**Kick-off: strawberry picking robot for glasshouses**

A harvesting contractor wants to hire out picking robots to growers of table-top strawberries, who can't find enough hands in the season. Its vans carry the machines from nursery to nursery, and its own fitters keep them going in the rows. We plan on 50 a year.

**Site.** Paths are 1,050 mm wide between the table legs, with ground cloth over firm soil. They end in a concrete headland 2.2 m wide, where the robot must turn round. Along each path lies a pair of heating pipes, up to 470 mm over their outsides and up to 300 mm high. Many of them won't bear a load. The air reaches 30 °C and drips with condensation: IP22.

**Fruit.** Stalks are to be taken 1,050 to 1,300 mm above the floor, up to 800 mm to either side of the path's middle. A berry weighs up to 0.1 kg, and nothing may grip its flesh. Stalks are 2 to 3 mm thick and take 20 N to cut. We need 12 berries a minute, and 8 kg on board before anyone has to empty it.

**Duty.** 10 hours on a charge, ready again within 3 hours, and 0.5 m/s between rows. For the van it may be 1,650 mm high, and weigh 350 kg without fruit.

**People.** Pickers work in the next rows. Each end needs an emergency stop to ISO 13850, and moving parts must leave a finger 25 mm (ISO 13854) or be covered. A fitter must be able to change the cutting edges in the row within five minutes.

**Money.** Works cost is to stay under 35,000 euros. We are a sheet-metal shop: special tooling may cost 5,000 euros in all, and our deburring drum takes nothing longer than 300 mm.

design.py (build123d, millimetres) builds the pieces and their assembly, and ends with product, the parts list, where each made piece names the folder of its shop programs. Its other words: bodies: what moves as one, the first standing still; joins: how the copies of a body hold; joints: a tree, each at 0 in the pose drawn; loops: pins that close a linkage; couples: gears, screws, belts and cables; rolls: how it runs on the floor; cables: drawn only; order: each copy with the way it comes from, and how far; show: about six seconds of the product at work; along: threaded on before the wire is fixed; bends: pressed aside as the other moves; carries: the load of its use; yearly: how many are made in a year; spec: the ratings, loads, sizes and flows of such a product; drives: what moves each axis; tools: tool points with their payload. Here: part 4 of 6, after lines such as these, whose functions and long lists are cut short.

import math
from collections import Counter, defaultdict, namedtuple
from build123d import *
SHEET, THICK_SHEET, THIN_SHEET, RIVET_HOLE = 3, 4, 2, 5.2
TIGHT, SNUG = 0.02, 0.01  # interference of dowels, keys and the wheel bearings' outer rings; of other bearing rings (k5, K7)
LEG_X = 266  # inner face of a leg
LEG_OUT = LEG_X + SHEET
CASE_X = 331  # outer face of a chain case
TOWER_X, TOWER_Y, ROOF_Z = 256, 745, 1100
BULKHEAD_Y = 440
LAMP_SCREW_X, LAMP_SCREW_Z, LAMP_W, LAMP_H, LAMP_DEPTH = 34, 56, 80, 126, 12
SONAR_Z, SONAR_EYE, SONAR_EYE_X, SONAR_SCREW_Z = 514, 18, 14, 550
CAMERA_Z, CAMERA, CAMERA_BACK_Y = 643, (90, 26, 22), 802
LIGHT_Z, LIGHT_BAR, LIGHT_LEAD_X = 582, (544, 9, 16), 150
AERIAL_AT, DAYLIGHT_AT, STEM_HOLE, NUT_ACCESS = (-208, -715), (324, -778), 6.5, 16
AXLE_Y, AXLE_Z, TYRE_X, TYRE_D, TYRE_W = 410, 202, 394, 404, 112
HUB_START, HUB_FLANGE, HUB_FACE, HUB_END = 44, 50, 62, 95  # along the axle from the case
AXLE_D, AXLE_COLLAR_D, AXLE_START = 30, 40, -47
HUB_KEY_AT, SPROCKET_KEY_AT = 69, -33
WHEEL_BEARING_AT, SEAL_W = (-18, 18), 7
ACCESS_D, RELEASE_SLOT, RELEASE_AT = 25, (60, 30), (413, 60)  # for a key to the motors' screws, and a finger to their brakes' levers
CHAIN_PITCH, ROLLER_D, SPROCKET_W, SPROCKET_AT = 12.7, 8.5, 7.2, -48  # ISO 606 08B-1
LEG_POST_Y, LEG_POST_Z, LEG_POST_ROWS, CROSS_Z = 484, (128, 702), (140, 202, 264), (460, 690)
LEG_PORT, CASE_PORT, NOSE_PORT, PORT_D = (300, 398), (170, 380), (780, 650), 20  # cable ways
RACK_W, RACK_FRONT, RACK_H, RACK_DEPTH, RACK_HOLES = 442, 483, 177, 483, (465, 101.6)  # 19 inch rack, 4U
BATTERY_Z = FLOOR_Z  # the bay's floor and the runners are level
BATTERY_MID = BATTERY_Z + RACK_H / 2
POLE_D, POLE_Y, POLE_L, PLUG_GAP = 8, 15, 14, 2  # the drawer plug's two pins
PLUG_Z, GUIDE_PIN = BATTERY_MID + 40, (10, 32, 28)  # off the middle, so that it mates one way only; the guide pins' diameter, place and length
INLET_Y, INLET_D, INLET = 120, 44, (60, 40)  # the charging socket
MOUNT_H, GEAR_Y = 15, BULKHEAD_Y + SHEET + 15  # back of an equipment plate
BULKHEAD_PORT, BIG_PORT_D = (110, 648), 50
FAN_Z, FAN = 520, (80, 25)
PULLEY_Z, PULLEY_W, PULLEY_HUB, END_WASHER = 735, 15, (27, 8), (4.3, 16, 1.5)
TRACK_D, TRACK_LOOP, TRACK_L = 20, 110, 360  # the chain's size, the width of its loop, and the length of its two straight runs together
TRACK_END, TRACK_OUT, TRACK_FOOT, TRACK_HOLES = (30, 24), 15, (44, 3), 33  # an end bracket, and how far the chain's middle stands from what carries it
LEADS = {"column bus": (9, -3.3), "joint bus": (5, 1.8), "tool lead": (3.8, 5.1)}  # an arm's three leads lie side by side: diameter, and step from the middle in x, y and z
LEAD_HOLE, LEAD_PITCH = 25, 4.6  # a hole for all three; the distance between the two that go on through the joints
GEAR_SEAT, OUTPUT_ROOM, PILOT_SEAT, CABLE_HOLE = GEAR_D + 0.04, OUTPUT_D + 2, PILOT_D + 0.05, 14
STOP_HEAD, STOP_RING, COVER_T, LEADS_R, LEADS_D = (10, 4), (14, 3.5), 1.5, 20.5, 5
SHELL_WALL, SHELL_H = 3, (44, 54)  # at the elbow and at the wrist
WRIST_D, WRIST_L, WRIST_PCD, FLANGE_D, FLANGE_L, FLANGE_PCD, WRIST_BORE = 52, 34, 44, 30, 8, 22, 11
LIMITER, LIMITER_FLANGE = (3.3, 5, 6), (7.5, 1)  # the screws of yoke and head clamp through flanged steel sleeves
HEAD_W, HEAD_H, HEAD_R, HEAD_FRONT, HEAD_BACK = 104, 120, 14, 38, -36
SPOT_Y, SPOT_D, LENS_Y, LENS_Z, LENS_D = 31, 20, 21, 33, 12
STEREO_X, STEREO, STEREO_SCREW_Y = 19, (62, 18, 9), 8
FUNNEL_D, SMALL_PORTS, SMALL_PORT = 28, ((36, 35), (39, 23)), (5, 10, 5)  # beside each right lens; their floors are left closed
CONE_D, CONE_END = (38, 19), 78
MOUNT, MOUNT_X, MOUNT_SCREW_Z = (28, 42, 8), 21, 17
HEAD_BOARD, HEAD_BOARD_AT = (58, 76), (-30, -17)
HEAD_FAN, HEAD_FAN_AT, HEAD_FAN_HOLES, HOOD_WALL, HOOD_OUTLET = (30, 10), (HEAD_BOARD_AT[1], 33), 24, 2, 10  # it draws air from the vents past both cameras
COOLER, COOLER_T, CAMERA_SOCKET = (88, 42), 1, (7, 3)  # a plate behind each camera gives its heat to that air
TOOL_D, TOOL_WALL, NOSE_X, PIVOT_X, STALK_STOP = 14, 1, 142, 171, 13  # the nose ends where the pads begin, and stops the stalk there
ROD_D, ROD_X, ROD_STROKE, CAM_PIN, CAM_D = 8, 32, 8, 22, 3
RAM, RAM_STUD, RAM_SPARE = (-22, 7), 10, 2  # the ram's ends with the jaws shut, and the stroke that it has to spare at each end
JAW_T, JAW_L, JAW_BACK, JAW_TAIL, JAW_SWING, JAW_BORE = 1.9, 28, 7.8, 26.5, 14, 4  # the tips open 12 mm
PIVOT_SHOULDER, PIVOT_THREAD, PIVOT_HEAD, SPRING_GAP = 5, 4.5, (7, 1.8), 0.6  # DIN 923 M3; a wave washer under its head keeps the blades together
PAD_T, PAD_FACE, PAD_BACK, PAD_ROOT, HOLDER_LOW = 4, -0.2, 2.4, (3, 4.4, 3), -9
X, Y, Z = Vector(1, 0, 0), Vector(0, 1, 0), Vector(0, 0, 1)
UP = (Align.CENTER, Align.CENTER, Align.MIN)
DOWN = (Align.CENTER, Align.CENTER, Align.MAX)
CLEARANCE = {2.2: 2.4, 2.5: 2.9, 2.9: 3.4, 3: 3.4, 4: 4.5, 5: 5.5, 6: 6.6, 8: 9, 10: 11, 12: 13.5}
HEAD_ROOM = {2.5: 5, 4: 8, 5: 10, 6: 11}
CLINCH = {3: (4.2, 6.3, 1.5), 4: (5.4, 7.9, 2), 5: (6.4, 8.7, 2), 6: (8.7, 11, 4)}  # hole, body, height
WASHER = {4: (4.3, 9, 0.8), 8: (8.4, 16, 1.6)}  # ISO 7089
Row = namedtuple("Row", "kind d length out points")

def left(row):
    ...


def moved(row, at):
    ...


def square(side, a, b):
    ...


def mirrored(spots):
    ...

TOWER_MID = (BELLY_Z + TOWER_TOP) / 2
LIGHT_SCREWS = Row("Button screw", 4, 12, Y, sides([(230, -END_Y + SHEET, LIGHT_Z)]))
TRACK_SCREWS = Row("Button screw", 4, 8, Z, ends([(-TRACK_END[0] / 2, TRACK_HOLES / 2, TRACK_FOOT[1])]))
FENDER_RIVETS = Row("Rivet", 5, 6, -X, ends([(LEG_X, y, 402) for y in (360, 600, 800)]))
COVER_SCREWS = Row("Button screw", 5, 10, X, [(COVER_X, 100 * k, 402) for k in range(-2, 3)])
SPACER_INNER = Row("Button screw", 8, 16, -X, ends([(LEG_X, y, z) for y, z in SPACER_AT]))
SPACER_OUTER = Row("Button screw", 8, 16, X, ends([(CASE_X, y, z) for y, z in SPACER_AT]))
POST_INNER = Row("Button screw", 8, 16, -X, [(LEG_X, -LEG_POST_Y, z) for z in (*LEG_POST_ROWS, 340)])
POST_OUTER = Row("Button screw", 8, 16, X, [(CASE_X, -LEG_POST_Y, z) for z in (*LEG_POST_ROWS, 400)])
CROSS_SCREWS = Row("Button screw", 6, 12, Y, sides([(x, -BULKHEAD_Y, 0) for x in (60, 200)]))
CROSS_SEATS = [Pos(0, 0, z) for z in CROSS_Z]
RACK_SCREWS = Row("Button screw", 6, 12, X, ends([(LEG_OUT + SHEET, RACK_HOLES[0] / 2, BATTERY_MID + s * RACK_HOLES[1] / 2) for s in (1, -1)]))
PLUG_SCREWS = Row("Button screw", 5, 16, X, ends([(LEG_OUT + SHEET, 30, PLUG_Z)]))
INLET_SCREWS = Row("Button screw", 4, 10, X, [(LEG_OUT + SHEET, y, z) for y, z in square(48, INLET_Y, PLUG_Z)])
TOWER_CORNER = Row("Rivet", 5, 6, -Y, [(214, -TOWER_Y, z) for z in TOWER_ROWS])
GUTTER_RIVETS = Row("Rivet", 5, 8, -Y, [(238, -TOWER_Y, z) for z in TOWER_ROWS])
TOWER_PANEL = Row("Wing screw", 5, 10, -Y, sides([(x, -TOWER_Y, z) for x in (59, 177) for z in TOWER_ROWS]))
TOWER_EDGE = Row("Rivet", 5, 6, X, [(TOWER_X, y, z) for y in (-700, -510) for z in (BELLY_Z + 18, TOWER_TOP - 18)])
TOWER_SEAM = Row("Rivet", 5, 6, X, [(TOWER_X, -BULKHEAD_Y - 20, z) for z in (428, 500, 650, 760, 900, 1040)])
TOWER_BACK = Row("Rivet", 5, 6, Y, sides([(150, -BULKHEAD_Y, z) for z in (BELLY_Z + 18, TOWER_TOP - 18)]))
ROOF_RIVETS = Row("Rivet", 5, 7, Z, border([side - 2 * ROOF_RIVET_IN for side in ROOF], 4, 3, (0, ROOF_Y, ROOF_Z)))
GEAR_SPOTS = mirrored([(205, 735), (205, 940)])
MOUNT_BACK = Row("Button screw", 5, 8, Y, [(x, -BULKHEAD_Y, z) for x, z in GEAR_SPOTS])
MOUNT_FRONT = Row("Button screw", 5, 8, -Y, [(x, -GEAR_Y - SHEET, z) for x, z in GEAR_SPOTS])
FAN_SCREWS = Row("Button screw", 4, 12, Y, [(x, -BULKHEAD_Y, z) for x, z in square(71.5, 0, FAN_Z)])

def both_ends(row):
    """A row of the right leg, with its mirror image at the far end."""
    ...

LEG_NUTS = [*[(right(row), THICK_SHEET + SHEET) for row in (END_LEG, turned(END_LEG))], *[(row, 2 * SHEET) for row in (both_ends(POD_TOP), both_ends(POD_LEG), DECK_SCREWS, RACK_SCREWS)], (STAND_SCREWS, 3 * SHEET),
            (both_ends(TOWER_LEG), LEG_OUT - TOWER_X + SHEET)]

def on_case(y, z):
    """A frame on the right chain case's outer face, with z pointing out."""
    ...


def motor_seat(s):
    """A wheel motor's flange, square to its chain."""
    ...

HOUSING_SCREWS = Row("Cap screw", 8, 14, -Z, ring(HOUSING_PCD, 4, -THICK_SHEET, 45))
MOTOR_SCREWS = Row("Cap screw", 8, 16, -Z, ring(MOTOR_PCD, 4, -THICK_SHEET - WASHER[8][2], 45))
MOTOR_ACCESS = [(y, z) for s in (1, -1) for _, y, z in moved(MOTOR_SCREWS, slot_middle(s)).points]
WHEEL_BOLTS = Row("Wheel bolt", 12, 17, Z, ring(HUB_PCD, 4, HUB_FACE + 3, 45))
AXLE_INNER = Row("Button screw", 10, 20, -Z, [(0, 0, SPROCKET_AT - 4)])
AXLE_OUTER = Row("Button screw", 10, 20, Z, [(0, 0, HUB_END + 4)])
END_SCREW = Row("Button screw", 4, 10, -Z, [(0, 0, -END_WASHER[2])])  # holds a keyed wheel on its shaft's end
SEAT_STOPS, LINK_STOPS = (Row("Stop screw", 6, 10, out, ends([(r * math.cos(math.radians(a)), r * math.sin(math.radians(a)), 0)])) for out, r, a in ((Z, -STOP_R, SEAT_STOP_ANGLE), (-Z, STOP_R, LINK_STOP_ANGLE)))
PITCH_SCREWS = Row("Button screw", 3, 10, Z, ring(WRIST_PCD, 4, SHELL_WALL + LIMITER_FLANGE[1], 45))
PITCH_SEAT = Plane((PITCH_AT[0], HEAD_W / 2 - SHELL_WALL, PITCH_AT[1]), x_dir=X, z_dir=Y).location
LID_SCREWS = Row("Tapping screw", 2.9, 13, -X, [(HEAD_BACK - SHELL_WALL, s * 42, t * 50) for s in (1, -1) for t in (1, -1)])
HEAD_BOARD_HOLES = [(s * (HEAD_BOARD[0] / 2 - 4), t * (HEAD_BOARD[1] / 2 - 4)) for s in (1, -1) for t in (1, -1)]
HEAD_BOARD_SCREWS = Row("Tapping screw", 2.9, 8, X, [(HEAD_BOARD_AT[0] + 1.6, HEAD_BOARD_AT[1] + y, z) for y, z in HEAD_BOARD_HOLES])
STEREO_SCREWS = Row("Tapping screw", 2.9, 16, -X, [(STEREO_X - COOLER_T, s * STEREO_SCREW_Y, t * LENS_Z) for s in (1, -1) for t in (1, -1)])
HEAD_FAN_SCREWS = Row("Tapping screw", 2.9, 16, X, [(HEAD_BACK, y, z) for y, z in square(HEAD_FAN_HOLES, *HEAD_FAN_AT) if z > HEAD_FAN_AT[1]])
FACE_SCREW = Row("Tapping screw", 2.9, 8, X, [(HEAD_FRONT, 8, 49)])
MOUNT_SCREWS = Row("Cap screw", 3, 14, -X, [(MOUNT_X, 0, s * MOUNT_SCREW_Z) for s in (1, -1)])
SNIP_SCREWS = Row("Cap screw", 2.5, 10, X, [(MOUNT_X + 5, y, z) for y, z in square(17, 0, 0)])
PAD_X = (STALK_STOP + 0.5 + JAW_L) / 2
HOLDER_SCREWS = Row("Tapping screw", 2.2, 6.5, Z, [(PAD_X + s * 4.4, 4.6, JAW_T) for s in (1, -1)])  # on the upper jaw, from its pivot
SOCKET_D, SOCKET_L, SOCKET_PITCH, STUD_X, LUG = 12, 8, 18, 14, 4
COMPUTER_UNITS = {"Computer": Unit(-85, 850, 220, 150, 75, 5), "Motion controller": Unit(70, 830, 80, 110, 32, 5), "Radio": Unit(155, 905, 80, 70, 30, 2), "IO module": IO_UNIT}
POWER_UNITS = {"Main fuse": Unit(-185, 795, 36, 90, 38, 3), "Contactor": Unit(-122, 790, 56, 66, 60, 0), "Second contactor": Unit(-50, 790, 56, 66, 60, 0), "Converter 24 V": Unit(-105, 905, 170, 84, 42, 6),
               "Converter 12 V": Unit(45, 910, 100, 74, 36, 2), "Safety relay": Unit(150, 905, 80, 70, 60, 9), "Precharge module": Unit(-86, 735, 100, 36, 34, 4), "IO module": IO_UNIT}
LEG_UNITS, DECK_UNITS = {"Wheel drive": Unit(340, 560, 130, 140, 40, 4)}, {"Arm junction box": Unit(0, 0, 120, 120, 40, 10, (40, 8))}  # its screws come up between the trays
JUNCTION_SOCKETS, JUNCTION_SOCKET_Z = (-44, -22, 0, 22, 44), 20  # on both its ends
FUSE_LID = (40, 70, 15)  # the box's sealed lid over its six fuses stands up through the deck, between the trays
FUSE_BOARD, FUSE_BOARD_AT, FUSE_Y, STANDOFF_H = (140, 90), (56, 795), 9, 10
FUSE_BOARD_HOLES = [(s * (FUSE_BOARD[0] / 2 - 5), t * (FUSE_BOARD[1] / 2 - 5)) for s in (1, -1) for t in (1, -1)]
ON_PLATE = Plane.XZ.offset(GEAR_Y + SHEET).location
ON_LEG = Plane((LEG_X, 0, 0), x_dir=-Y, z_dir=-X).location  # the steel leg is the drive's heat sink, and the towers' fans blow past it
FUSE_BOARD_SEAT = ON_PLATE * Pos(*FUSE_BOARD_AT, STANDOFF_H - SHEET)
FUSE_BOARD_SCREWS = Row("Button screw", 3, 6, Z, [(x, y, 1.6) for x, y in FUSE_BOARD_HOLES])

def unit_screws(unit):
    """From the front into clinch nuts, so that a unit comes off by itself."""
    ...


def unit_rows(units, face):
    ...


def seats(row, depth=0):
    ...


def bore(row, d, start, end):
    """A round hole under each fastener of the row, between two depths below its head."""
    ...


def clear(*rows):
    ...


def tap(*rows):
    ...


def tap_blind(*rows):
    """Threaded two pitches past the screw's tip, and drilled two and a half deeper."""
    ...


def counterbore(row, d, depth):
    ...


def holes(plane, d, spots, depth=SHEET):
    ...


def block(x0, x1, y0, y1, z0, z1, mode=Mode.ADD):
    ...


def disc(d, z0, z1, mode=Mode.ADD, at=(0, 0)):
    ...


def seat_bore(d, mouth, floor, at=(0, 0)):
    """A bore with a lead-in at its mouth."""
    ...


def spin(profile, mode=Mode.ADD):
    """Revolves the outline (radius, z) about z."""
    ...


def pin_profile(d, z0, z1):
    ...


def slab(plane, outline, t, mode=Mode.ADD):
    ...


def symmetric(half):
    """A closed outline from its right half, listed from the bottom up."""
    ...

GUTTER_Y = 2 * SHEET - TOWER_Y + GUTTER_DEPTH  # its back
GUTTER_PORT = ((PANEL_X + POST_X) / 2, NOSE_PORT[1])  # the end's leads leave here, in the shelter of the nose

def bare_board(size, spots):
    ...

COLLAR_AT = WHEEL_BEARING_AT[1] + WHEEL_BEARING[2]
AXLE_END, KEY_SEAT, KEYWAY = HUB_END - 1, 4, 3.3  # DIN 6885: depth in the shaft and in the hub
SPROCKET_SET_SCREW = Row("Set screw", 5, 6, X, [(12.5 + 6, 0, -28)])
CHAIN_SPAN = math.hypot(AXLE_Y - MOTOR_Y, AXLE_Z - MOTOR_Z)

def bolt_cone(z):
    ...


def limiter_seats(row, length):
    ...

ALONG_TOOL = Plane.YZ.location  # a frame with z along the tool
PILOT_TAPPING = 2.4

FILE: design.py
def make_head_shell():
    inside, back = HEAD_FRONT - SHELL_WALL, STEREO_X + STEREO[2]
    lenses = [(s * LENS_Y, t * LENS_Z) for s in (1, -1) for t in (1, -1)]
    ports = [(y, s * z) for y, z in SMALL_PORTS for s in (1, -1)]
    with BuildPart() as shell:
        with BuildSketch(Plane.YZ.offset(HEAD_BACK)):
            RectangleRounded(HEAD_W, HEAD_H, HEAD_R)
        extrude(amount=HEAD_FRONT - HEAD_BACK)
        fillet(shell.faces().sort_by(Axis.X)[-1].edges(), 8)
        with BuildPart(mode=Mode.SUBTRACT) as room:
            with BuildSketch(Plane.YZ.offset(HEAD_BACK)) as section:
                RectangleRounded(HEAD_W - 2 * SHELL_WALL, HEAD_H - 2 * SHELL_WALL, HEAD_R - SHELL_WALL)
            extrude(amount=inside - HEAD_BACK)
            fillet(room.faces().sort_by(Axis.X)[-1].edges(), 8 - SHELL_WALL)
            with BuildSketch(Plane.YZ.offset(HEAD_BACK)), Locations(*[(y * 1.06, z * 1.05) for _, y, z in LID_SCREWS.points]):
                Circle(8)  # bosses for the lid
            extrude(amount=14, mode=Mode.SUBTRACT)
            with BuildSketch(Plane(PITCH_SEAT)):  # a pilot round the pitch actuator
                Circle(WRIST_D / 2 + 2.5)
                Circle(WRIST_D / 2 + 0.15, mode=Mode.SUBTRACT)
                with Locations((-WRIST_D / 2, 0)):
                    Rectangle(16, WRIST_D, mode=Mode.SUBTRACT)
            extrude(amount=-2, mode=Mode.SUBTRACT)
        with BuildSketch(Plane.YZ.offset(back)), Locations((0, LENS_Z), (0, -LENS_Z)):
            SlotOverall(2 * LENS_Y + FUNNEL_D - 2, FUNNEL_D - 2)
        extrude(amount=inside - back)
        with BuildSketch(Plane.YZ.offset(back)), Locations(*ports, FACE_SCREW.points[0][1:]):
            Circle(SMALL_PORT[1] / 2 + 1.5)
        extrude(amount=inside - back)
        with BuildSketch(Plane.YZ.offset(MOUNT_X + MOUNT[2])):
            Rectangle(MOUNT[0], 2 * LENS_Z)
            with Locations((SPOT_Y, 0), (-SPOT_Y, 0)):
                Circle(SPOT_D / 2 + 2)
        extrude(amount=inside - MOUNT_X - MOUNT[2])
        block(MOUNT_X, MOUNT_X + MOUNT[2], -MOUNT[0] / 2 - 0.5, MOUNT[0] / 2 + 0.5, -MOUNT[1] / 2 - 0.5, MOUNT[1] / 2 + 0.5, Mode.SUBTRACT)
        with Locations(ALONG_TOOL):
            with Locations((0, 0, HEAD_FRONT)):
                Cone(CONE_D[0] / 2, CONE_D[1] / 2, CONE_END - HEAD_FRONT, align=UP)
            disc(TOOL_D + 0.4, MOUNT_X, CONE_END, Mode.SUBTRACT)
            for s in (1, -1):
                disc(SPOT_D + 0.2, MOUNT_X, HEAD_FRONT, Mode.SUBTRACT, (s * SPOT_Y, 0))
            for spot in lenses:
                disc(LENS_D + 0.6, back, HEAD_FRONT, Mode.SUBTRACT, spot)
                with Locations((*spot, HEAD_FRONT - 6)):
                    Cone(LENS_D / 2 + 0.3, FUNNEL_D / 2, 6, align=UP, mode=Mode.SUBTRACT)
            with Locations(*[(*spot, HEAD_FRONT) for spot in ports]):
                Cone(SMALL_PORT[0] / 2, SMALL_PORT[1] / 2, SMALL_PORT[2], align=DOWN, mode=Mode.SUBTRACT)
        with Locations(PITCH_SEAT):
            disc(FLANGE_D + 2, 0, SHELL_WALL, Mode.SUBTRACT)
        with BuildSketch(Plane.XY.offset(-HEAD_H / 2)):  # vents, in a field with round ends
            for k, count in enumerate((11, 13, 15, 15, 13)):
                with Locations((6 + 5 * k, 0)), GridLocations(0, 5, 1, count):
                    Circle(1.5)
        extrude(amount=SHELL_WALL, mode=Mode.SUBTRACT)
        limiter_seats(moved(PITCH_SCREWS, PITCH_SEAT), SHELL_WALL)
        bore(LID_SCREWS, PILOT_TAPPING, 0, 15)
        bore(STEREO_SCREWS, PILOT_TAPPING, 0, 18)
        bore(FACE_SCREW, PILOT_TAPPING, 0, 10)
        bore(MOUNT_SCREWS, 4, 0, MOUNT[2] + 7)
    return shell.part


def make_head_lid():  # the fan sits in a hood that opens downward, so that no drip falls in
    pocket, depth = HEAD_FAN[0] + 0.6, HEAD_FAN[1] + HOOD_OUTLET
    (y, z), inside, floor = HEAD_FAN_AT, Plane.YZ.offset(HEAD_BACK), HEAD_BACK - depth
    with BuildPart() as lid:
        with BuildSketch(inside):
            RectangleRounded(HEAD_W, HEAD_H, HEAD_R)
        extrude(amount=-SHELL_WALL)
        chamfer(lid.faces().sort_by(Axis.X)[0].edges(), 1.5)
        with BuildSketch(inside), Locations(HEAD_FAN_AT):
            RectangleRounded(pocket + 2 * HOOD_WALL, pocket + 2 * HOOD_WALL, 3)
        extrude(amount=-depth - HOOD_WALL)
        fillet(lid.faces().sort_by(Axis.X)[0].edges(), 2.5)
        block(floor, HEAD_BACK, y - pocket / 2, y + pocket / 2, z - pocket / 2, z + pocket / 2, Mode.SUBTRACT)
        block(floor, floor + HOOD_OUTLET, y - pocket / 2, y + pocket / 2, 0, z, Mode.SUBTRACT)
        with BuildSketch(Plane.YZ.offset(floor)), Locations(*[p[1:] for p in HEAD_FAN_SCREWS.points]):
            Rectangle(7, 7)
        extrude(amount=HOOD_OUTLET)
        with BuildSketch(inside), Locations(*[p[1:] for p in HEAD_BOARD_SCREWS.points]):
            Circle(3.5)
        extrude(amount=HEAD_BOARD_AT[0] - HEAD_BACK)
        clear(LID_SCREWS)
        bore(HEAD_BOARD_SCREWS, PILOT_TAPPING, 0, 9)
        bore(HEAD_FAN_SCREWS, PILOT_TAPPING, 0, 18)
    return lid.part


def make_head_fan():
    side, depth = HEAD_FAN
    with BuildPart() as fan:
        with BuildSketch():
            RectangleRounded(side, side, 2)
            Circle(side / 2 - 1, mode=Mode.SUBTRACT)
            Circle(7.5)
            with PolarLocations(10.5, 7):
                Rectangle(8, 1, 15)
        extrude(amount=-depth)
        holes(Plane.XY.offset(-depth), CLEARANCE[HEAD_FAN_SCREWS.d], square(HEAD_FAN_HOLES, 0, 0), depth)
    return fan.part


def make_camera_cooler():  # screwed to the camera's back on thermal paste; the lower one is turned over
    (width, height), top = COOLER, HEAD_H / 2 - 8
    with BuildPart() as cooler:
        with BuildSketch(Plane.YZ.offset(STEREO_X - COOLER_T)) as outline:
            with Locations((0, top - height / 2)):
                Rectangle(width, height)
            fillet(outline.vertices().group_by(Axis.Y)[-1], 20)  # it passes the lid's bosses
            fillet(outline.vertices().group_by(Axis.Y)[0], 2)
            RectangleRounded(MOUNT[0] + 2, MOUNT[1] + 2, 2, mode=Mode.SUBTRACT)
            with Locations((-LENS_Y, LENS_Z)):
                Circle(CAMERA_SOCKET[0] / 2 + 0.5, mode=Mode.SUBTRACT)
        extrude(amount=COOLER_T)
        clear(STEREO_SCREWS)
    return cooler.part


def make_head_board():
    with BuildPart() as board:
        bare_board(HEAD_BOARD, HEAD_BOARD_HOLES)
    return board.part


IN_MOUNT = (Pos(MOUNT_X, 0, 0) * ALONG_TOOL).inverse()
TUBE_SEAT, MOUNT_FLOOR = TOOL_D + 0.1, 2


def make_tool_mount():  # z runs along the tool
    with BuildPart() as mount:
        with BuildSketch():
            RectangleRounded(MOUNT[0], MOUNT[1], 2)
        extrude(amount=MOUNT[2])
        seat_bore(TUBE_SEAT, MOUNT[2], MOUNT_FLOOR)
        disc(ROD_D + 1, 0, MOUNT_FLOOR, Mode.SUBTRACT)
        clear(moved(MOUNT_SCREWS, IN_MOUNT))
        counterbore(moved(SNIP_SCREWS, IN_MOUNT), HEAD_ROOM[2.5], MOUNT[2])
    return mount.part


TUBE_X = MOUNT_X + MOUNT_FLOOR
NOSE_SPIGOT, BUSH = 14, (ROD_D, 10, 8)
PIN_X = PIVOT_X - CAM_PIN
NOSE_END, CAM_HOLE, CAM_ACCESS = PIVOT_X + STALK_STOP, CAM_D - TIGHT, 3.5
PIVOT_SEAT = PIVOT_SHOULDER - 2 * JAW_T - SPRING_GAP  # how deep the shoulder sits in the nose
NOSE_FLAT_X, ROD_FLAT_X, ROD_END, ROD_PLAY = PIVOT_X - JAW_TAIL - 0.5, PIVOT_X - JAW_TAIL - ROD_STROKE, PIN_X + 3.5, 0.2
ROD_STUD = Row("Stud", 3, MOUNT_X + RAM[1] + RAM_STUD - ROD_X, -Z, [(0, 0, ROD_X)])
ROD_NUT = (5.5, 2.4)  # ISO 4032 M3


def make_tool_tube():
    with BuildPart() as tube:
        disc(TOOL_D, TUBE_X, NOSE_X)
        disc(TOOL_D - 2 * TOOL_WALL, TUBE_X, NOSE_X, Mode.SUBTRACT)
    return tube.part


ROD_ROOM = (ROD_D + 1, PIVOT_X - 8)  # a bore that clears the cam pin, and where it ends


def tool_nose_profile():
    r, spigot, start, bush = TOOL_D / 2, TOOL_D / 2 - TOOL_WALL - 0.05, NOSE_X - NOSE_SPIGOT, (BUSH[1] - 2 * TIGHT) / 2
    return [(bush + 0.2, start), (spigot - 0.3, start), (spigot, start + 0.3), (spigot, NOSE_X), (r, NOSE_X), (r, NOSE_END - 2), (r - 2, NOSE_END), (0, NOSE_END), (0, ROD_ROOM[1]), (ROD_ROOM[0] / 2, ROD_ROOM[1]),
            (ROD_ROOM[0] / 2, start + BUSH[2] + 0.3), (bush, start + BUSH[2] + 0.3), (bush, start + 0.2)]


def make_tool_nose():
    """z runs along the tool and y up; the jaws lie under its flat."""
    r, flat = TOOL_D / 2, Plane.ZX
    with BuildPart() as nose:
        spin(tool_nose_profile())
        block(-r, r, -r, 0, NOSE_FLAT_X, NOSE_END, Mode.SUBTRACT)
        holes(flat, JAW_BORE, [(PIVOT_X, 0)], PIVOT_SEAT)
        holes(flat, 3, [(PIVOT_X, 0)], r)
        holes(flat, CAM_ACCESS, [(PIN_X, 0)], r)  # a punch goes through it, to back the rod or to press the cam pin out
    return nose.part


ROD_GROUND = ROD_D - 0.06


def make_push_rod():
    with BuildPart() as rod:
        spin(pin_profile(ROD_GROUND, ROD_X, ROD_END))
        block(-ROD_D, ROD_D, -ROD_D, ROD_PLAY, ROD_FLAT_X, ROD_END, Mode.SUBTRACT)  # the flat rides on the upper jaw, and keeps the rod from turning
        holes(Plane.XZ.offset(-ROD_D), CAM_HOLE, [(0, PIN_X)], 2 * ROD_D)
        tap_blind(ROD_STUD)
    return rod.part


EDGE_Y, EDGE_FROM, EDGE_ANGLE = -0.4, 8, 35  # the edges pass each other by more than the play of slots and pins
CAM_OPEN = Vector(ROD_STROKE - CAM_PIN, 0).rotate(Axis.Z, -JAW_SWING)


def jaw_blank(stock=0):
    """About its pivot, with the shearing face on z = 0; the second jaw is the same piece turned over.

    The edge runs on into the hub, so the blades still cross when they are wide open. The cam slot runs in food-grade grease (NSF H1).
    """
    way = CAM_OPEN + X * CAM_PIN
    with BuildPart() as jaw:
        with BuildSketch(Plane.XY.offset(-stock)):
            Polygon((-JAW_TAIL, -3.8), (-4, -4.5), (2, -4.5), (4.5, -2), (5.5, EDGE_Y), (JAW_L, EDGE_Y), (JAW_L, JAW_BACK - 1), (JAW_L - 1, JAW_BACK), (-14, JAW_BACK), (-JAW_TAIL, 3), align=None)
            Circle(JAW_BORE / 2 - 2 * stock, mode=Mode.SUBTRACT)
            with Locations(CAM_OPEN - way / 2):
                SlotCenterToCenter(way.length + 0.8, CAM_D + 0.15, math.degrees(math.atan2(way.Y, way.X)), mode=Mode.SUBTRACT)
            with Locations(*[p[:2] for p in HOLDER_SCREWS.points]):
                Circle(CLEARANCE[HOLDER_SCREWS.d] / 2, mode=Mode.SUBTRACT)
        extrude(amount=JAW_T + 2 * stock, dir=Z)
    return jaw.part


def make_jaw():
    run = JAW_T / math.tan(math.radians(EDGE_ANGLE))
    with BuildPart() as jaw:
        add(jaw_blank())
        slab(Plane.YZ.offset(EDGE_FROM), [(EDGE_Y, 0), (EDGE_Y + run, JAW_T), (EDGE_Y, JAW_T)], JAW_L, Mode.SUBTRACT)
    return jaw.part


PAD_TOP, PAD_HALF = -2 * JAW_T, JAW_L - PAD_X  # heights count from the nose's flat


def pad_outline(side=1):
    neck, tail, depth = PAD_ROOT
    return [(PAD_X + x, side * y) for x, y in symmetric([(PAD_HALF, PAD_FACE), (PAD_HALF, PAD_BACK), (neck / 2, PAD_BACK), (tail / 2, PAD_BACK + depth)])]


def make_jaw_pad():  # holds the cut stalk; its dovetail is pushed into the holder
    with BuildPart() as pad:
        slab(Plane.XY.offset(-PAD_T / 2), pad_outline(), PAD_T)
    return pad.part


def holder_screws(side):
    """Down through a jaw, which lies on the side's half of y."""
    top = 0 if side > 0 else -JAW_T
    return HOLDER_SCREWS._replace(points=[(x, side * y, top) for x, y, _ in HOLDER_SCREWS.points])


def make_pad_holder(side):  # backs a pad over its whole length
    screws = holder_screws(side)
    with BuildPart() as holder:
        block(PAD_X - PAD_HALF, PAD_X + PAD_HALF, side * PAD_BACK, side * JAW_BACK, HOLDER_LOW, screws.points[0][2] - JAW_T)
        slab(Plane.XY.offset(PAD_TOP - PAD_T), pad_outline(side), PAD_T, Mode.SUBTRACT)
        bore(screws, 1.7, 0, -HOLDER_LOW)
    return holder.part


def make_snip_actuator():
    with BuildPart() as case:
        with BuildSketch():
            RectangleRounded(22, 22, 1.5)
        extrude(amount=-34)
        disc(5.1, RAM[0] - RAM_SPARE, 0, Mode.SUBTRACT)
        with Locations(*square(17, 0, 0)):
            Cylinder(1.25, 7, align=DOWN, mode=Mode.SUBTRACT)
    return case.part


def make_snip_ram():
    with BuildPart() as ram:
        disc(5, *RAM)
        disc(ROD_STUD.d, RAM[1], RAM[1] + RAM_STUD)
    return ram.part


def make_rod_nut():
    across, height = ROD_NUT
    with BuildPart() as nut:
        hexagon(across, 0, height)
        disc(ROD_STUD.d, 0, height, Mode.SUBTRACT)
    return nut.part


def make_stereo_camera():
    with BuildPart() as camera:
        with BuildSketch():
            SlotOverall(*STEREO[:2])
        extrude(amount=STEREO[2])
        for s in (1, -1):
            disc(LENS_D, STEREO[2], STEREO[2] + 5, at=(s * LENS_Y, 0))
        disc(CAMERA_SOCKET[0], -CAMERA_SOCKET[1], 0, at=(-LENS_Y, 0))
        holes(Plane.XY, CLEARANCE[3], mirrored([(STEREO_SCREW_Y, 0)]), STEREO[2])
    return camera.part


def make_spot_lamp():
    with BuildPart() as lamp:
        spin([(0, 0), (SPOT_D / 2, 0), (SPOT_D / 2, 8), (7, 9.3), (0, 10)])
    return lamp.part


# ---------------------------------------------------------------- other bought parts, to their catalogue sizes

BUTTON_HEAD = {3: (5.7, 1.65, 2), 4: (7.6, 2.2, 2.5), 5: (9.5, 2.75, 3), 6: (10.5, 3.3, 4), 8: (14, 4.4, 5), 10: (17.5, 5.5, 6)}  # ISO 7380: head, height, key
CAP_HEAD = {2.5: (4.5, 2), 3: (5.5, 2.5), 4: (7, 3), 5: (8.5, 4), 6: (10, 5), 8: (13, 6)}  # ISO 4762: head, key
TAPPING_HEAD = {2.2: (4.2, 1.8), 2.9: (5.5, 2.4)}


def hexagon(across, z0, z1, mode=Mode.ADD):
    with BuildSketch(Plane.XY.offset(z0)) as section:
        RegularPolygon(across / 2, 6, major_radius=False)
    extrude(section.sketch, z1 - z0, mode=mode)


def make_button_screw(d, length):
    head, height, key = BUTTON_HEAD[d]
    with BuildPart() as screw:
        spin([(0, -length), (d / 2, -length), (d / 2, 0), (head / 2, 0), (head / 2, 0.15 * height), (0.42 * head, 0.55 * height), (0.22 * head, height), (0, height)])
        hexagon(key, 0.4 * height, height, Mode.SUBTRACT)
    return screw.part


def make_cap_screw(d, length):
    head, key = CAP_HEAD[d]
    with BuildPart() as screw:
        disc(d, -length, 0)
        disc(head, 0, d)
        hexagon(key, 0.45 * d, d, Mode.SUBTRACT)
    return screw.part


def make_wheel_bolt():
    r, length = WHEEL_BOLTS.d / 2, WHEEL_BOLTS.length
    with BuildPart() as bolt:
        spin([(0, -length), (r, -length), (r, -2.5), (bolt_cone(-2.5), -2.5), (bolt_cone(0.8), 0.8), (0, 0.8)])
        hexagon(19, 0.8, 12)
    return bolt.part


def make_wing_screw():
    with BuildPart() as screw:
        spin([(0, -TOWER_PANEL.length), (TOWER_PANEL.d / 2, -TOWER_PANEL.length), (TOWER_PANEL.d / 2, 0), (5, 0), (4, 6), (0, 6)])
        with BuildSketch(Plane.XZ) as wings:
            Polygon(*symmetric([(4, 1), (13, 6), (12, 13), (6, 12), (2, 5)]), align=None)
            fillet(wings.vertices().filter_by(lambda v: v.Y > 5.5), 2.5)
        extrude(amount=1, both=True)
    return screw.part


def make_stop_screw():
    with BuildPart() as screw:
        disc(SEAT_STOPS.d, -SEAT_STOPS.length, 0)
        disc(STOP_HEAD[0], 0, STOP_HEAD[1])
        hexagon(4, 1, STOP_HEAD[1], Mode.SUBTRACT)
    return screw.part


def make_pivot_screw():
    with BuildPart() as screw:
        disc(3, -PIVOT_SHOULDER - PIVOT_THREAD, -PIVOT_SHOULDER)
        disc(JAW_BORE - 0.03, -PIVOT_SHOULDER, 0)
        disc(PIVOT_HEAD[0], 0, PIVOT_HEAD[1])
        block(-0.4, 0.4, -PIVOT_HEAD[0], PIVOT_HEAD[0], PIVOT_HEAD[1] / 2, PIVOT_HEAD[1], Mode.SUBTRACT)
    return screw.part


def make_set_screw(d, length):
    with BuildPart() as screw:
        disc(d, -length, 0)
        hexagon(d / 2, -0.4 * length, 0, Mode.SUBTRACT)
    return screw.part


def make_tapping_screw(d, length):
    head, height = TAPPING_HEAD[d]
    with BuildPart() as screw:
        spin([(0, -length), (0.1 * d, -length), (d / 2, 0.8 * d - length), (d / 2, 0), (head / 2, 0), (head / 2, 0.6 * height), (head / 3, height), (0, height)])
    return screw.part


def make_rivet(d, grip):
    head = [(0.875 * d, 0), (0.72 * d, 0.32 * d), (0.38 * d, 0.53 * d), (0, 0.6 * d)]
    with BuildPart() as rivet:
        spin([(d / 2, 0), *head, *[(r, -grip - z) for r, z in reversed(head)], (d / 2, -grip)])
    return rivet.part


def make_clinch_nut(d):
    hole, body, height = CLINCH[d]
    with BuildPart() as nut:
        spin([(d / 2, -0.9), (hole / 2, -0.9), (hole / 2, 0), (body / 2, 0), (body / 2, height), (d / 2, height)])
    return nut.part


def make_lock_nut():
    with BuildPart() as nut:
        hexagon(7, 0, 3.2)
        disc(6.4, 3.2, 5)
        disc(4, 0, 5, Mode.SUBTRACT)
    return nut.part


def make_dowel(d, length):
    with BuildPart() as pin:
        disc(d, 0, length)
        chamfer(pin.edges().filter_by(GeomType.CIRCLE), d / 10)
    return pin.part


def make_grommet(hole, t=SHEET):
    """Its collar lies on z = 0, and its lip springs out behind the sheet."""
    r = hole / 2
    with BuildPart() as grommet:
        spin([(r - 2, -1.5), (r + 2.5, -1.5), (r + 2.5, 0), (r, 0), (r, t), (r + 0.8, t), (r - 0.5, t + 2), (r - 2, t + 2)])
    return grommet.part


def make_blind_grommet():
    with BuildPart() as plug:
        add(make_grommet(ACCESS_D))
        disc(ACCESS_D, -1.5, 0)
    return plug.part


def make_sealing_grommet():
    with BuildPart() as grommet:
        add(make_grommet(LEAD_HOLE))
        disc(LEAD_HOLE, -1.5, 0)
        for d, step in LEADS.values():
            disc(d + 0.1, -1.5, 0, Mode.SUBTRACT, (step, -step))
    return grommet.part


def make_limiter(length):
    with BuildPart() as limiter:
        disc(LIMITER[1], 0, length)
        disc(LIMITER_FLANGE[0], length, length + LIMITER_FLANGE[1])
        disc(LIMITER[0], 0, length + LIMITER_FLANGE[1], Mode.SUBTRACT)
    return limiter.part


def make_bush(bore_d, hole, length):
    """Its collar lies on z = 0."""
    with BuildPart() as bush:
        spin([(bore_d / 2, -1), (hole / 2 + 1, -1), (hole / 2 + 1, 0), (hole / 2, 0), (hole / 2, length), (bore_d / 2, length)])
    return bush.part


def make_snap_bush(t, length):
    """Its collar lies on z = 0, and its barb springs out behind a wall of thickness t."""
    r = CABLE_HOLE / 2
    with BuildPart() as bush:
        spin([(r - 1.5, -3), (r + 1.5, -3), (r + 1.5, 0), (r, 0), (r, t), (r + 0.4, t), (r - 0.5, length), (r - 1.5, length)])
    return bush.part


def make_chain_end():
    """It stands on z = 0; the energy chain leaves it along x, and the leads are tied down in it."""
    (length, width), (foot, t) = TRACK_END, TRACK_FOOT
    with BuildPart() as end:
        block(-length, 0, -foot / 2, foot / 2, 0, t)
        block(-length, 0, -width / 2, width / 2, 0, TRACK_OUT + width / 2)
        holes(Plane.YZ.offset(-length), TRACK_D + 0.2, [(0, TRACK_OUT)], length)
        clear(TRACK_SCREWS)
    return end.part


def make_rubber_mount():
    with BuildPart() as mount:
        disc(20, 0, MOUNT_H)
        disc(5, 0, 6.5, Mode.SUBTRACT)
        disc(5, MOUNT_H - 6.5, MOUNT_H, Mode.SUBTRACT)
    return mount.part


def pin_pair(d, y, x, length, mode=Mode.ADD):
    with BuildSketch(Plane.YZ.offset(x)) as pair, Locations(*mirrored([(y, PLUG_Z)])):
        Circle(d / 2)
    extrude(pair.sketch, length, mode=mode)


def make_battery():
    with BuildPart() as battery:
        block(LEG_OUT - RACK_DEPTH, LEG_OUT, -RACK_W / 2, RACK_W / 2, BATTERY_Z, BATTERY_Z + RACK_H)
        block(LEG_OUT, LEG_OUT + SHEET, -RACK_FRONT / 2 - 2, RACK_FRONT / 2 + 2, BATTERY_Z, BATTERY_Z + RACK_H)
        with BuildSketch(Plane.XZ.offset(-205), Plane.XZ.offset(195)), Locations((LEG_OUT, BATTERY_MID)):  # handles
            RectangleRounded(76, 120, 12)
            RectangleRounded(56, 100, 4, mode=Mode.SUBTRACT)
        extrude(amount=10)
        block(LEG_OUT, LEG_OUT + 14, -140, -100, BATTERY_MID - 35, BATTERY_MID + 35)  # isolator
        block(LEG_OUT, LEG_OUT + 6, -40, 60, BATTERY_MID, BATTERY_MID + 45)  # charge gauge
        clear(RACK_SCREWS)
        pin_pair(POLE_D, POLE_Y, LEG_OUT - RACK_DEPTH, POLE_L + 3, Mode.SUBTRACT)
        pin_pair(GUIDE_PIN[0] + 0.2, GUIDE_PIN[1], LEG_OUT - RACK_DEPTH, GUIDE_PIN[2] + 3, Mode.SUBTRACT)
    return battery.part


def make_battery_plug():
    """Its insert floats in the housing; two pointed pins centre it before the poles meet."""
    back, (d, y, length) = RACK_DEPTH - LEG_OUT, GUIDE_PIN
    with BuildPart() as plug:
        block(back + PLUG_GAP, LEG_OUT, -42, 42, PLUG_Z - 20, PLUG_Z + 20)
        pin_pair(POLE_D, POLE_Y, back - POLE_L, POLE_L + PLUG_GAP)
        chamfer(plug.edges().group_by(Axis.X)[0], 1)
        pin_pair(d, y, back - length, length + PLUG_GAP)
        chamfer(plug.edges().group_by(Axis.X)[0], 4)
        tap(PLUG_SCREWS)
    return plug.part


def make_charging_socket():
    side, depth = INLET
    with BuildPart() as inlet:
        block(LEG_OUT - depth, LEG_OUT, INLET_Y - side / 2, INLET_Y + side / 2, PLUG_Z - side / 2, PLUG_Z + side / 2)
        with Locations(Plane((LEG_OUT, INLET_Y, PLUG_Z), z_dir=X)):
            disc(INLET_D - 4, 0, 14)
            disc(INLET_D, 14, 26)  # cap
        tap(INLET_SCREWS)
    return inlet.part


def unit_case(unit, height, round_by=3):
    with BuildSketch() as outline:
        RectangleRounded(unit.w, unit.h, round_by)
    extrude(outline.sketch, height)
    counterbore(unit_screws(unit), 9, height)


def socket_spots(unit):
    across = min(unit.sockets, max(1, (unit.w - 24) // SOCKET_PITCH))
    return [((k % across - (across - 1) / 2) * SOCKET_PITCH, 12 - unit.h / 2 + k // across * SOCKET_PITCH) for k in range(unit.sockets)]


def fins(unit, plain=0):
    with Locations((0, plain, unit.d)), GridLocations(10, 0, unit.w // 10 - 1, 1):
        Box(6, unit.h, unit.d / 4, align=DOWN, mode=Mode.SUBTRACT)


def make_plate_unit(unit, finned=False):
    with BuildPart() as box:
        unit_case(unit, unit.d)
        if finned:
            fins(unit, 24)
        for spot in socket_spots(unit):
            disc(SOCKET_D, unit.d, unit.d + SOCKET_L, at=spot)
    return box.part


def make_junction_box():  # its latched lid is drawn in one with it
    unit = DECK_UNITS["Arm junction box"]
    with BuildPart() as box:
        unit_case(unit, unit.d)
        with BuildSketch():
            RectangleRounded(*FUSE_LID[:2], 4)
        extrude(amount=-FUSE_LID[2])
        fillet(box.faces().sort_by(Axis.Z)[0].edges(), 2)
        with Locations(*[Plane((x, s * unit.h / 2, JUNCTION_SOCKET_Z), z_dir=Y * s) for x in JUNCTION_SOCKETS for s in (1, -1)]):
            disc(SOCKET_D + 2, 0, SOCKET_L)
    return box.part


def make_contactor():
    unit = POWER_UNITS["Contactor"]
    with BuildPart() as contactor:
        unit_case(unit, 10)
        disc(unit.w - 4, 10, unit.d - 10)
        for s in (1, -1):
            disc(SOCKET_D, unit.d - 10, unit.d, at=(s * STUD_X, 0))
        block(-6, 6, unit.h / 2 - 8, unit.h / 2, 10, 20)  # coil
    return contactor.part


def make_terminal_boot():
    """z = 0 on the end of the stud that it is stretched over."""
    r = SOCKET_D / 2 - 0.4
    with BuildPart() as boot:
        spin([(r, -10), (r + 2, -10), (r + 2, 1), (r, 3), (3.5, 3), (3.5, 0), (r, 0)])
    return boot.part


def make_fan():
    with BuildPart() as fan:
        with BuildSketch():
            RectangleRounded(FAN[0], FAN[0], 4)
            Circle(38, mode=Mode.SUBTRACT)
            Circle(16)
            with PolarLocations(27, 7):
                Rectangle(26, 1.5, 25)
        extrude(amount=FAN[1])
        with Locations((0, 0, FAN[1])), GridLocations(7, 0, 9, 1):
            Box(2, FAN[0] - 2, 2, align=DOWN)  # guard
        holes(Plane.XY, 4, square(71.5, 0, 0), FAN[1])
    return fan.part


def make_sonar():
    """On the end plate's inner face, with z toward the outside."""
    with BuildPart() as sonar:
        block(-41, 41, -16, SONAR_SCREW_Z - SONAR_Z + 8, -22, 0)
        for s in (1, -1):
            disc(SONAR_EYE, 0, THICK_SHEET + 1, at=(s * SONAR_EYE_X, 0))
            disc(SONAR_EYE - 4, THICK_SHEET - 1, THICK_SHEET + 1, Mode.SUBTRACT, (s * SONAR_EYE_X, 0))
            disc(5, -10, 0, Mode.SUBTRACT, (s * LAMP_SCREW_X, SONAR_SCREW_Z - SONAR_Z))
    return sonar.part


def make_row_camera():
    with BuildPart() as camera:
        with BuildSketch():
            SlotOverall(CAMERA[0], CAMERA[2])
        extrude(amount=CAMERA[1])
        for x in (-30, -8, 14, 32):
            disc(10, CAMERA[1] - 1.5, CAMERA[1], Mode.SUBTRACT, (x, 0))
        holes(Plane.XY, 3, [(22.5, 0), (-22.5, 0)], 5.5)
    return camera.part


def make_light_bar():
    with BuildPart() as bar:
        Box(LIGHT_BAR[0], LIGHT_BAR[2], LIGHT_BAR[1], align=UP)
        fillet(bar.faces().sort_by(Axis.Z)[-1].edges(), 3)
        holes(Plane.XY, 4, [(x, 0) for x, _, _ in LIGHT_SCREWS.points], 6.5)
    return bar.part


def make_stop_button():
    with BuildPart() as button:
        spin([(0, -14), (11, -14), (11, 0), (15, 0), (15, 3), (10, 4), (10, 9), (20, 9), (20, 26), (17, 34), (10, 39), (0, 41)])
    return button.part


def make_stop_contacts():
    """The button's mounting collar and two contact blocks; the collar clamps the panel."""
    with BuildPart() as contacts:
        block(-20, 20, -15, 15, -48, -SHEET)
        disc(22, -14, -SHEET, Mode.SUBTRACT)
    return contacts.part


def make_aerial():
    with BuildPart() as aerial:
        spin([(0, -10), (3.17, -10), (3.17, 0), (6, 0), (6, 22), (4.5, 28), (3.5, 98), (2, 100), (0, 100)])
    return aerial.part


def make_daylight_sensor():
    with BuildPart() as sensor:
        spin([(0, -10), (3.17, -10), (3.17, 0), (7, 0), (7, 4), (5, 6), (5, 20), (0, 20)])
        with Locations((0, 0, 22)):
            Sphere(8)
    return sensor.part


def make_aerial_nut():
    with BuildPart() as nut:
        hexagon(10, 0, 3)
        disc(6.34, 0, 3, Mode.SUBTRACT)
    return nut.part


def make_blanking_plug(t):
    with BuildPart() as plug:
        spin([(0, -t - 3), (3, -t - 3), (4, -t), (3.25, -t), (3.25, 0), (5.5, 0), (5, 1.5), (0, 1.5)])
    return plug.part


def make_pendant():
    """A hand controller that lies on its two grips."""
    with BuildPart() as pendant:
        with BuildSketch(Plane.XZ) as face:
            Polygon(*symmetric([(38, 22), (54, 0), (82, 0), (76, 26), (52, 46), (20, 50)]), align=None)
            fillet(face.vertices().filter_by(lambda v: v.Y > 1), 14)
        extrude(amount=42, both=True)
        for s in (1, -1):
            disc(16, 44, 56, at=(s * 24, -12))
    return pendant.part


def make_insert():
    with BuildPart() as insert:
        disc(4, -6, 0)
        disc(3, -6, 0, Mode.SUBTRACT)
    return insert.part


# ---------------------------------------------------------------- assembly

PLACES, BODIES, BOUGHT_SCREWS = defaultdict(list), defaultdict(list, chassis=[]), {}
JOINS, JOINTS, COUPLES, LOOPS, BENDS, DRIVES, TOOLS, WHEELS, CABLES = [], [], [], [], [], [], [], [], []
STANDARD = {"Button screw": "ISO7380 M", "Cap screw": "ISO4762 M", "Set screw": "ISO4026 M", "Tapping screw": "TAPPING ", "Rivet": "RIVET "}
SCREW_METALS = {"Rivet": ("aluminium", "aluminium"), "Button screw": ("stainless steel", "stainless steel")}  # the others are steel; cap screws 12.9, with zinc flake
HERE = Location()


def point(at, p=(0, 0, 0)):
    return [round(v, 3) + 0.0 for v in (at * Pos(p)).position]


def way(at, v):
    return [round(c, 5) + 0.0 for c in (at * Pos(v)).position - at.position]


def facing(origin, normal, x_dir=None):
    return Plane(origin, x_dir=x_dir, z_dir=normal).location

class Bench:
    """Pieces that are put together in order; places and ways count in its frame."""

    def __init__(self, name, frame=HERE, body="chassis"):
        self.name, self.frame, self.body, self.steps = name, frame, body, []

    def copy(self, piece, at=HERE, body=None):
        PLACES[piece].append(self.frame * at)
        BODIES[body or self.body].append(name := f"{piece}-{len(PLACES[piece])}")
        return name

    def step(self, copies, out=None, travel=300, **more):
        if isinstance(out, list):
            more["path"] = [way(self.frame, move) for move in out]
        elif out is not None:
            more.update({"from": way(self.frame, out), "travel": travel})
        self.steps.append({"put": list(copies), **more})

    def put(self, piece, at=HERE, out=None, travel=300, body=None, join=None, **more):
        name = self.copy(piece, at, body)
        self.step([name], out, travel, **more)
        if join:
            JOINS.append([name, *join])
        return name

    def put_all(self, piece, places, out, travel=30, body=None, join=None):
        names = [self.copy(piece, at, body) for at in places]
        self.step(names, out, travel)
        JOINS.extend([name, *join] for name in names if join)
        return names

    def unit(self, parts, at=HERE, out=None, travel=300):
        """The parts of one bought unit, each with its body."""
        names = [self.copy(piece, at, body) for piece, body in parts]
        self.step(names, out, travel)
        return names

    def fasten(self, *rows, at=HERE, body=None):
        for row in (moved(r, at) for r in rows):
            size = f"{row.d}x{row.length}"
            short = row.kind in ("Button screw", "Cap screw", "Set screw") and row.length <= 3 * row.d  # too little stretch to stay tight by itself
            piece = f"{row.kind} {'M' * STANDARD[row.kind].endswith('M')}{size}{', thread lock' * short}"
            material, finish = SCREW_METALS.get(row.kind, ("steel", "zinc steel"))
            BOUGHT_SCREWS[piece] = {"bought": STANDARD[row.kind] + size, "finish": finish, "material": material}
            self.put_all(piece, seats(row), row.out, row.length + 4, body)

    def screw_in(self, piece, row, at=HERE, body=None):
        """A row of screws that are no catalogue size."""
        row = moved(row, at)
        return self.put_all(piece, seats(row), row.out, row.length + 4, body)

    def hold_on_shaft(self, at, body):
        self.put("End washer", at * Pos(0, 0, -END_WASHER[2]), Vector(way(at, -Z)), 8, body)
        self.fasten(END_SCREW, at=at, body=body)

    def fasten_on_washers(self, row, at=HERE):
        self.put_all(f"Washer M{row.d}", seats(moved(row, at), WASHER[row.d][2]), moved(row, at).out, 8)
        self.fasten(row, at=at)

    def fasten_inside(self, row, at, *onward):
        """A row on the tower's right and its mirror image, brought in through the open front."""
        for s, half in ((1, row), (-1, left(row))):
            self.fasten(half, at=at)
            self.steps.append({"put": self.steps.pop()["put"], "path": [way(at, (s * v.X, v.Y, v.Z)) for v in onward]})

    def clinch(self, sheet, row, grip):
        """Clinch nuts in the far face of the sheet that the row's screws go into."""
        self.put_all(f"Clinch nut M{row.d}", [at * Rot(180, 0, 0) for at in seats(row, grip)], -row.out, 8, join=(sheet, "press"))

    def take(self, bench, out=None, travel=300):
        self.steps.append({"group": bench.name, "steps": bench.steps})
        self.step([f"@{bench.name}"], out, travel)


def joint(name, kind, on, moves, at, axis=Z, span=None, **more):
    JOINTS.append({"name": name, "type": kind, "on": on, "moves": moves, "at": point(at), "axis": way(at, axis), **({"range": span} if span else {}), **more})


def drive(name, by, rated, peak, speed, brake=False):
    DRIVES.append({"joint": name, "by": list(by), "rated": rated, "peak": peak, "speed": speed, "brake": brake})


def chain_frame(s):
    """At a motor of the right leg, with x toward its axle."""
    return motor_seat(s) * Rot(0, 0, 90 - 90 * s)


def build_leg(side, frame):
    """A leg plate with its chain case, two drives and two wheels."""
    case = Bench(f"{side} chain case", frame)
    wall = case.put("Chain case")
    leg = Bench(f"{side} leg", frame)
    hubs = []
    for s in (-1, 1):
        name = f"{side} {'near' if (s < 0) == (side == 'right') else 'far'} wheel"
        at, motor_at, line = on_case(s * AXLE_Y, AXLE_Z), motor_seat(s), chain_frame(s)
        keyed = line * Pos(CHAIN_SPAN, 0, 0)
        shaft_body = f"{name} motor shaft"
        hub = Bench(f"{name} axle", frame * at)
        housing = hub.put("Bearing housing")
        spun = at.inverse() * keyed
        rings = [("Wheel bearing outer ring", None), ("Wheel bearing inner ring", name)]
        outer, inner = hub.unit(rings, Pos(0, 0, WHEEL_BEARING_AT[1]), Z, 40)
        JOINS.append([outer, housing, "press"])
        hub.put("Axle seal", Pos(0, 0, COLLAR_AT), Z, 20, join=(housing, "press"))
        axle = hub.put("Axle", spun, Z, 120, name)
        JOINS.append([inner, axle, "press"])
        hub.put("Bearing spacer", HERE, -Z, 80, name)
        outer, inner = hub.unit(rings, Pos(0, 0, WHEEL_BEARING_AT[0]), -Z, 60)
        JOINS.extend([[outer, housing, "press"], [inner, axle, "press"]])
        for piece, z in (("Hub key", HUB_KEY_AT), ("Sprocket key", SPROCKET_KEY_AT)):
            hub.put(piece, spun * Pos(AXLE_D / 2 - KEY_SEAT, 0, z), Vector(way(spun, X)), 60, name, (axle, "press"))
        case.take(hub, X, 100)
        case.fasten(HOUSING_SCREWS, at=at)
        big = case.put("Wheel sprocket", keyed, -X, 80, name)
        case.put("Axle washer", at * Pos(0, 0, SPROCKET_AT - 4), -X, 30, name)
        case.fasten(AXLE_INNER, at=at, body=name)
        motor, shaft = case.copy("Wheel motor", motor_at), case.copy("Wheel motor shaft", line, shaft_body)
        case.step([motor, shaft], X, 80)
        case.fasten_on_washers(MOTOR_SCREWS, motor_at)
        small = case.put("Motor sprocket", line, -X, 60, shaft_body)
        case.fasten(SPROCKET_SET_SCREW, at=line, body=shaft_body)
        chain = case.put("Chain", line, in_place="opened")
        joint(name, "hinge", "chassis", name, frame * at * Pos(0, 0, TYRE_X - CASE_X), Z if side == "right" else -Z)
        joint(shaft_body, "hinge", "chassis", shaft_body, frame * line * Pos(0, 0, -20), Z if side == "right" else -Z)
        COUPLES.append({"follows": shaft_body, "drive": name, "between": [small, big], "belt": chain})
        drive(name, (motor, shaft), 88, 130, 180, brake=True)
        hubs.append((name, at, keyed))
    case.put_all("Case grommet", [facing((CASE_X, y, z), -X) for y, z in mirrored([CASE_PORT])], X, 12, join=(wall, "snap"))
    case.put_all("Case spacer", [facing((LEG_OUT, y, z), X) for _, y, z in SPACER_INNER.points], -X, 80)
    case.put_all("Leg post", (HERE, Pos(0, 2 * LEG_POST_Y, 0)), -X, 80)
    case.fasten(SPACER_OUTER, both_ends(POST_OUTER))
    plate = leg.put("Leg plate")
    for row, grip in LEG_NUTS:
        leg.clinch(plate, row, grip)
    fit_units(leg, plate, LEG_UNITS, ON_LEG, -X)
    leg.put_all("Small grommet", [facing((LEG_X, s * y, z), X) for y, z in (LEG_PORT, NOSE_PORT) for s in (1, -1)], -X, 12, join=(plate, "snap"))
    leg.take(case, X, 150)
    leg.fasten(SPACER_INNER, both_ends(POST_INNER))
    leg.put_all("Blind grommet", [facing((LEG_X, y, z), X) for y, z in MOTOR_ACCESS], -X, 12, join=(plate, "snap"))
    fender = Bench(f"{side} fender", frame)
    fender.clinch(fender.put("Fender"), COVER_SCREWS, 2 * SHEET)
    leg.take(fender, [Z * 31, X * 250])
    leg.fasten(FENDER_RIVETS)
    leg.put("Motor cover", HERE, X, 150)
    leg.fasten(COVER_SCREWS)
    for name, at, keyed in hubs:
        leg.put("Hub", keyed, X, 60, name)
        leg.put("Axle washer", at * Pos(0, 0, HUB_END), X, 20, name)
        leg.fasten(AXLE_OUTER, at=at, body=name)
        wheel = Bench(f"{name} and tyre", frame, name)
        rim = wheel.put("Rim", keyed)
        tyre = wheel.put("Tyre", at * Pos(0, 0, TYRE_X - CASE_X) * Rot(0, 180 * (side == "left"), 0), X, 150, join=(rim, "snap"))  # levered on and held by its beads and its air
        leg.take(wheel, X, 200)
        leg.screw_in("Wheel bolt, thread lock", WHEEL_BOLTS, keyed, name)
        WHEELS.append([name, tyre])
    return leg


def fit_units(bench, sheet, units, face, out):
    for row in unit_rows(units, face):
        bench.clinch(sheet, row, LUG + SHEET)
    for name, unit in units.items():
        bench.put({"Second contactor": "Contactor"}.get(name, name), face * Pos(unit.x, unit.z), out, 100)
    bench.fasten(*unit_rows(units, face))


def fit_stem(bench, piece, at, t):
    """A bulkhead stem through a sheet of thickness t, and its nut."""
    bench.put(piece, at, Z, 20)
    bench.put("Aerial nut", at * Pos(0, 0, -t - 3), -Z, 20)


def build_tower(end, frame):
    plate = Bench(f"{end} equipment plate", frame)
    if end == "near":
        fit_units(plate, plate.put("Computer plate"), COMPUTER_UNITS, ON_PLATE, -Y)
    else:
        sheet = plate.put("Power plate")
        plate.put_all("Standoff", [FUSE_BOARD_SEAT * Pos(x, y, -STANDOFF_H) for x, y in FUSE_BOARD_HOLES], Y, 20, join=(sheet, "press"))
        fit_units(plate, sheet, POWER_UNITS, ON_PLATE, -Y)
        for k, unit in enumerate((POWER_UNITS["Contactor"], POWER_UNITS["Second contactor"])):
            plate.put_all("Terminal boot", [ON_PLATE * Pos(unit.x + s * STUD_X, unit.z, unit.d) for s in (1, -1)], -Y, 20, join=(f"Contactor-{k + 1}", "press"))
        plate.put("Fuse board", FUSE_BOARD_SEAT, -Y, 100)
        plate.fasten(FUSE_BOARD_SCREWS, at=FUSE_BOARD_SEAT)
    plate.put_all("Rubber mount", [facing((x, -GEAR_Y, z), Y) for x, z in GEAR_SPOTS], Y)
    plate.fasten(MOUNT_FRONT)
    tower = Bench(f"{end} tower", frame)
    bulkhead = tower.put("Bulkhead")
    tower.put_all("Large grommet", [facing((x, -BULKHEAD_Y, z), -Y) for x, z in mirrored([BULKHEAD_PORT])], Y, 12, join=(bulkhead, "snap"))
    tower.put("Fan", facing((0, -BULKHEAD_Y - SHEET, FAN_Z), -Y, X), -Y, 60)
    tower.put_all("Cross member", CROSS_SEATS, -Y, 80)
    tower.fasten(FAN_SCREWS, *[moved(CROSS_SCREWS, at) for at in CROSS_SEATS])
    tower.take(plate, -Y, 100)
    tower.fasten(MOUNT_BACK)
    trays = [Bench(f"{end} tower {name}", frame * at) for name, at in (("floor", Pos(0, 0, 2 * TOWER_MID) * Rot(0, 180, 0)), ("lid", HERE))]
    for tray in trays:
        sheet = tray.put("Tower tray")
        tray.clinch(sheet, TOWER_PANEL._replace(points=[p for p in TOWER_PANEL.points if p[2] > TOWER_MID]), 2 * SHEET)
    tower.take(trays[0], -Y, 350)
    for s, piece in ((1, "Slot gutter"), (-1, "Left slot gutter")):
        gutter = tower.put(piece, HERE, Z, 730)
        tower.put("Gutter grommet", facing((s * GUTTER_PORT[0], GUTTER_Y, GUTTER_PORT[1]), -Y), Y, 12, join=(gutter, "snap"))
    tower.take(trays[1], Z, 100)
    tower.fasten(TOWER_BACK)
    for piece, out, rows in (("Tower side", X, lambda row: row), ("Left tower side", -X, left)):
        tower.put(piece, HERE, out, 100)
        tower.fasten(*map(rows, (TOWER_SEAM, TOWER_EDGE, TOWER_CORNER, GUTTER_RIVETS)))
    tower.put("Roof gasket", HERE, Z, 20, join=(sheet, "glue"))
    top = Bench(f"{end} tower roof", frame)
    roof = top.put("Tower roof")
    if end == "near":
        fit_stem(top, "Aerial", Pos(*AERIAL_AT, ROOF_Z), THIN_SHEET)
    else:
        top.put("Blanking plug", Pos(*AERIAL_AT, ROOF_Z), Z, 12, join=(roof, "snap"))
    tower.take(top, Z, 20)
    tower.fasten(ROOF_RIVETS)
    return tower
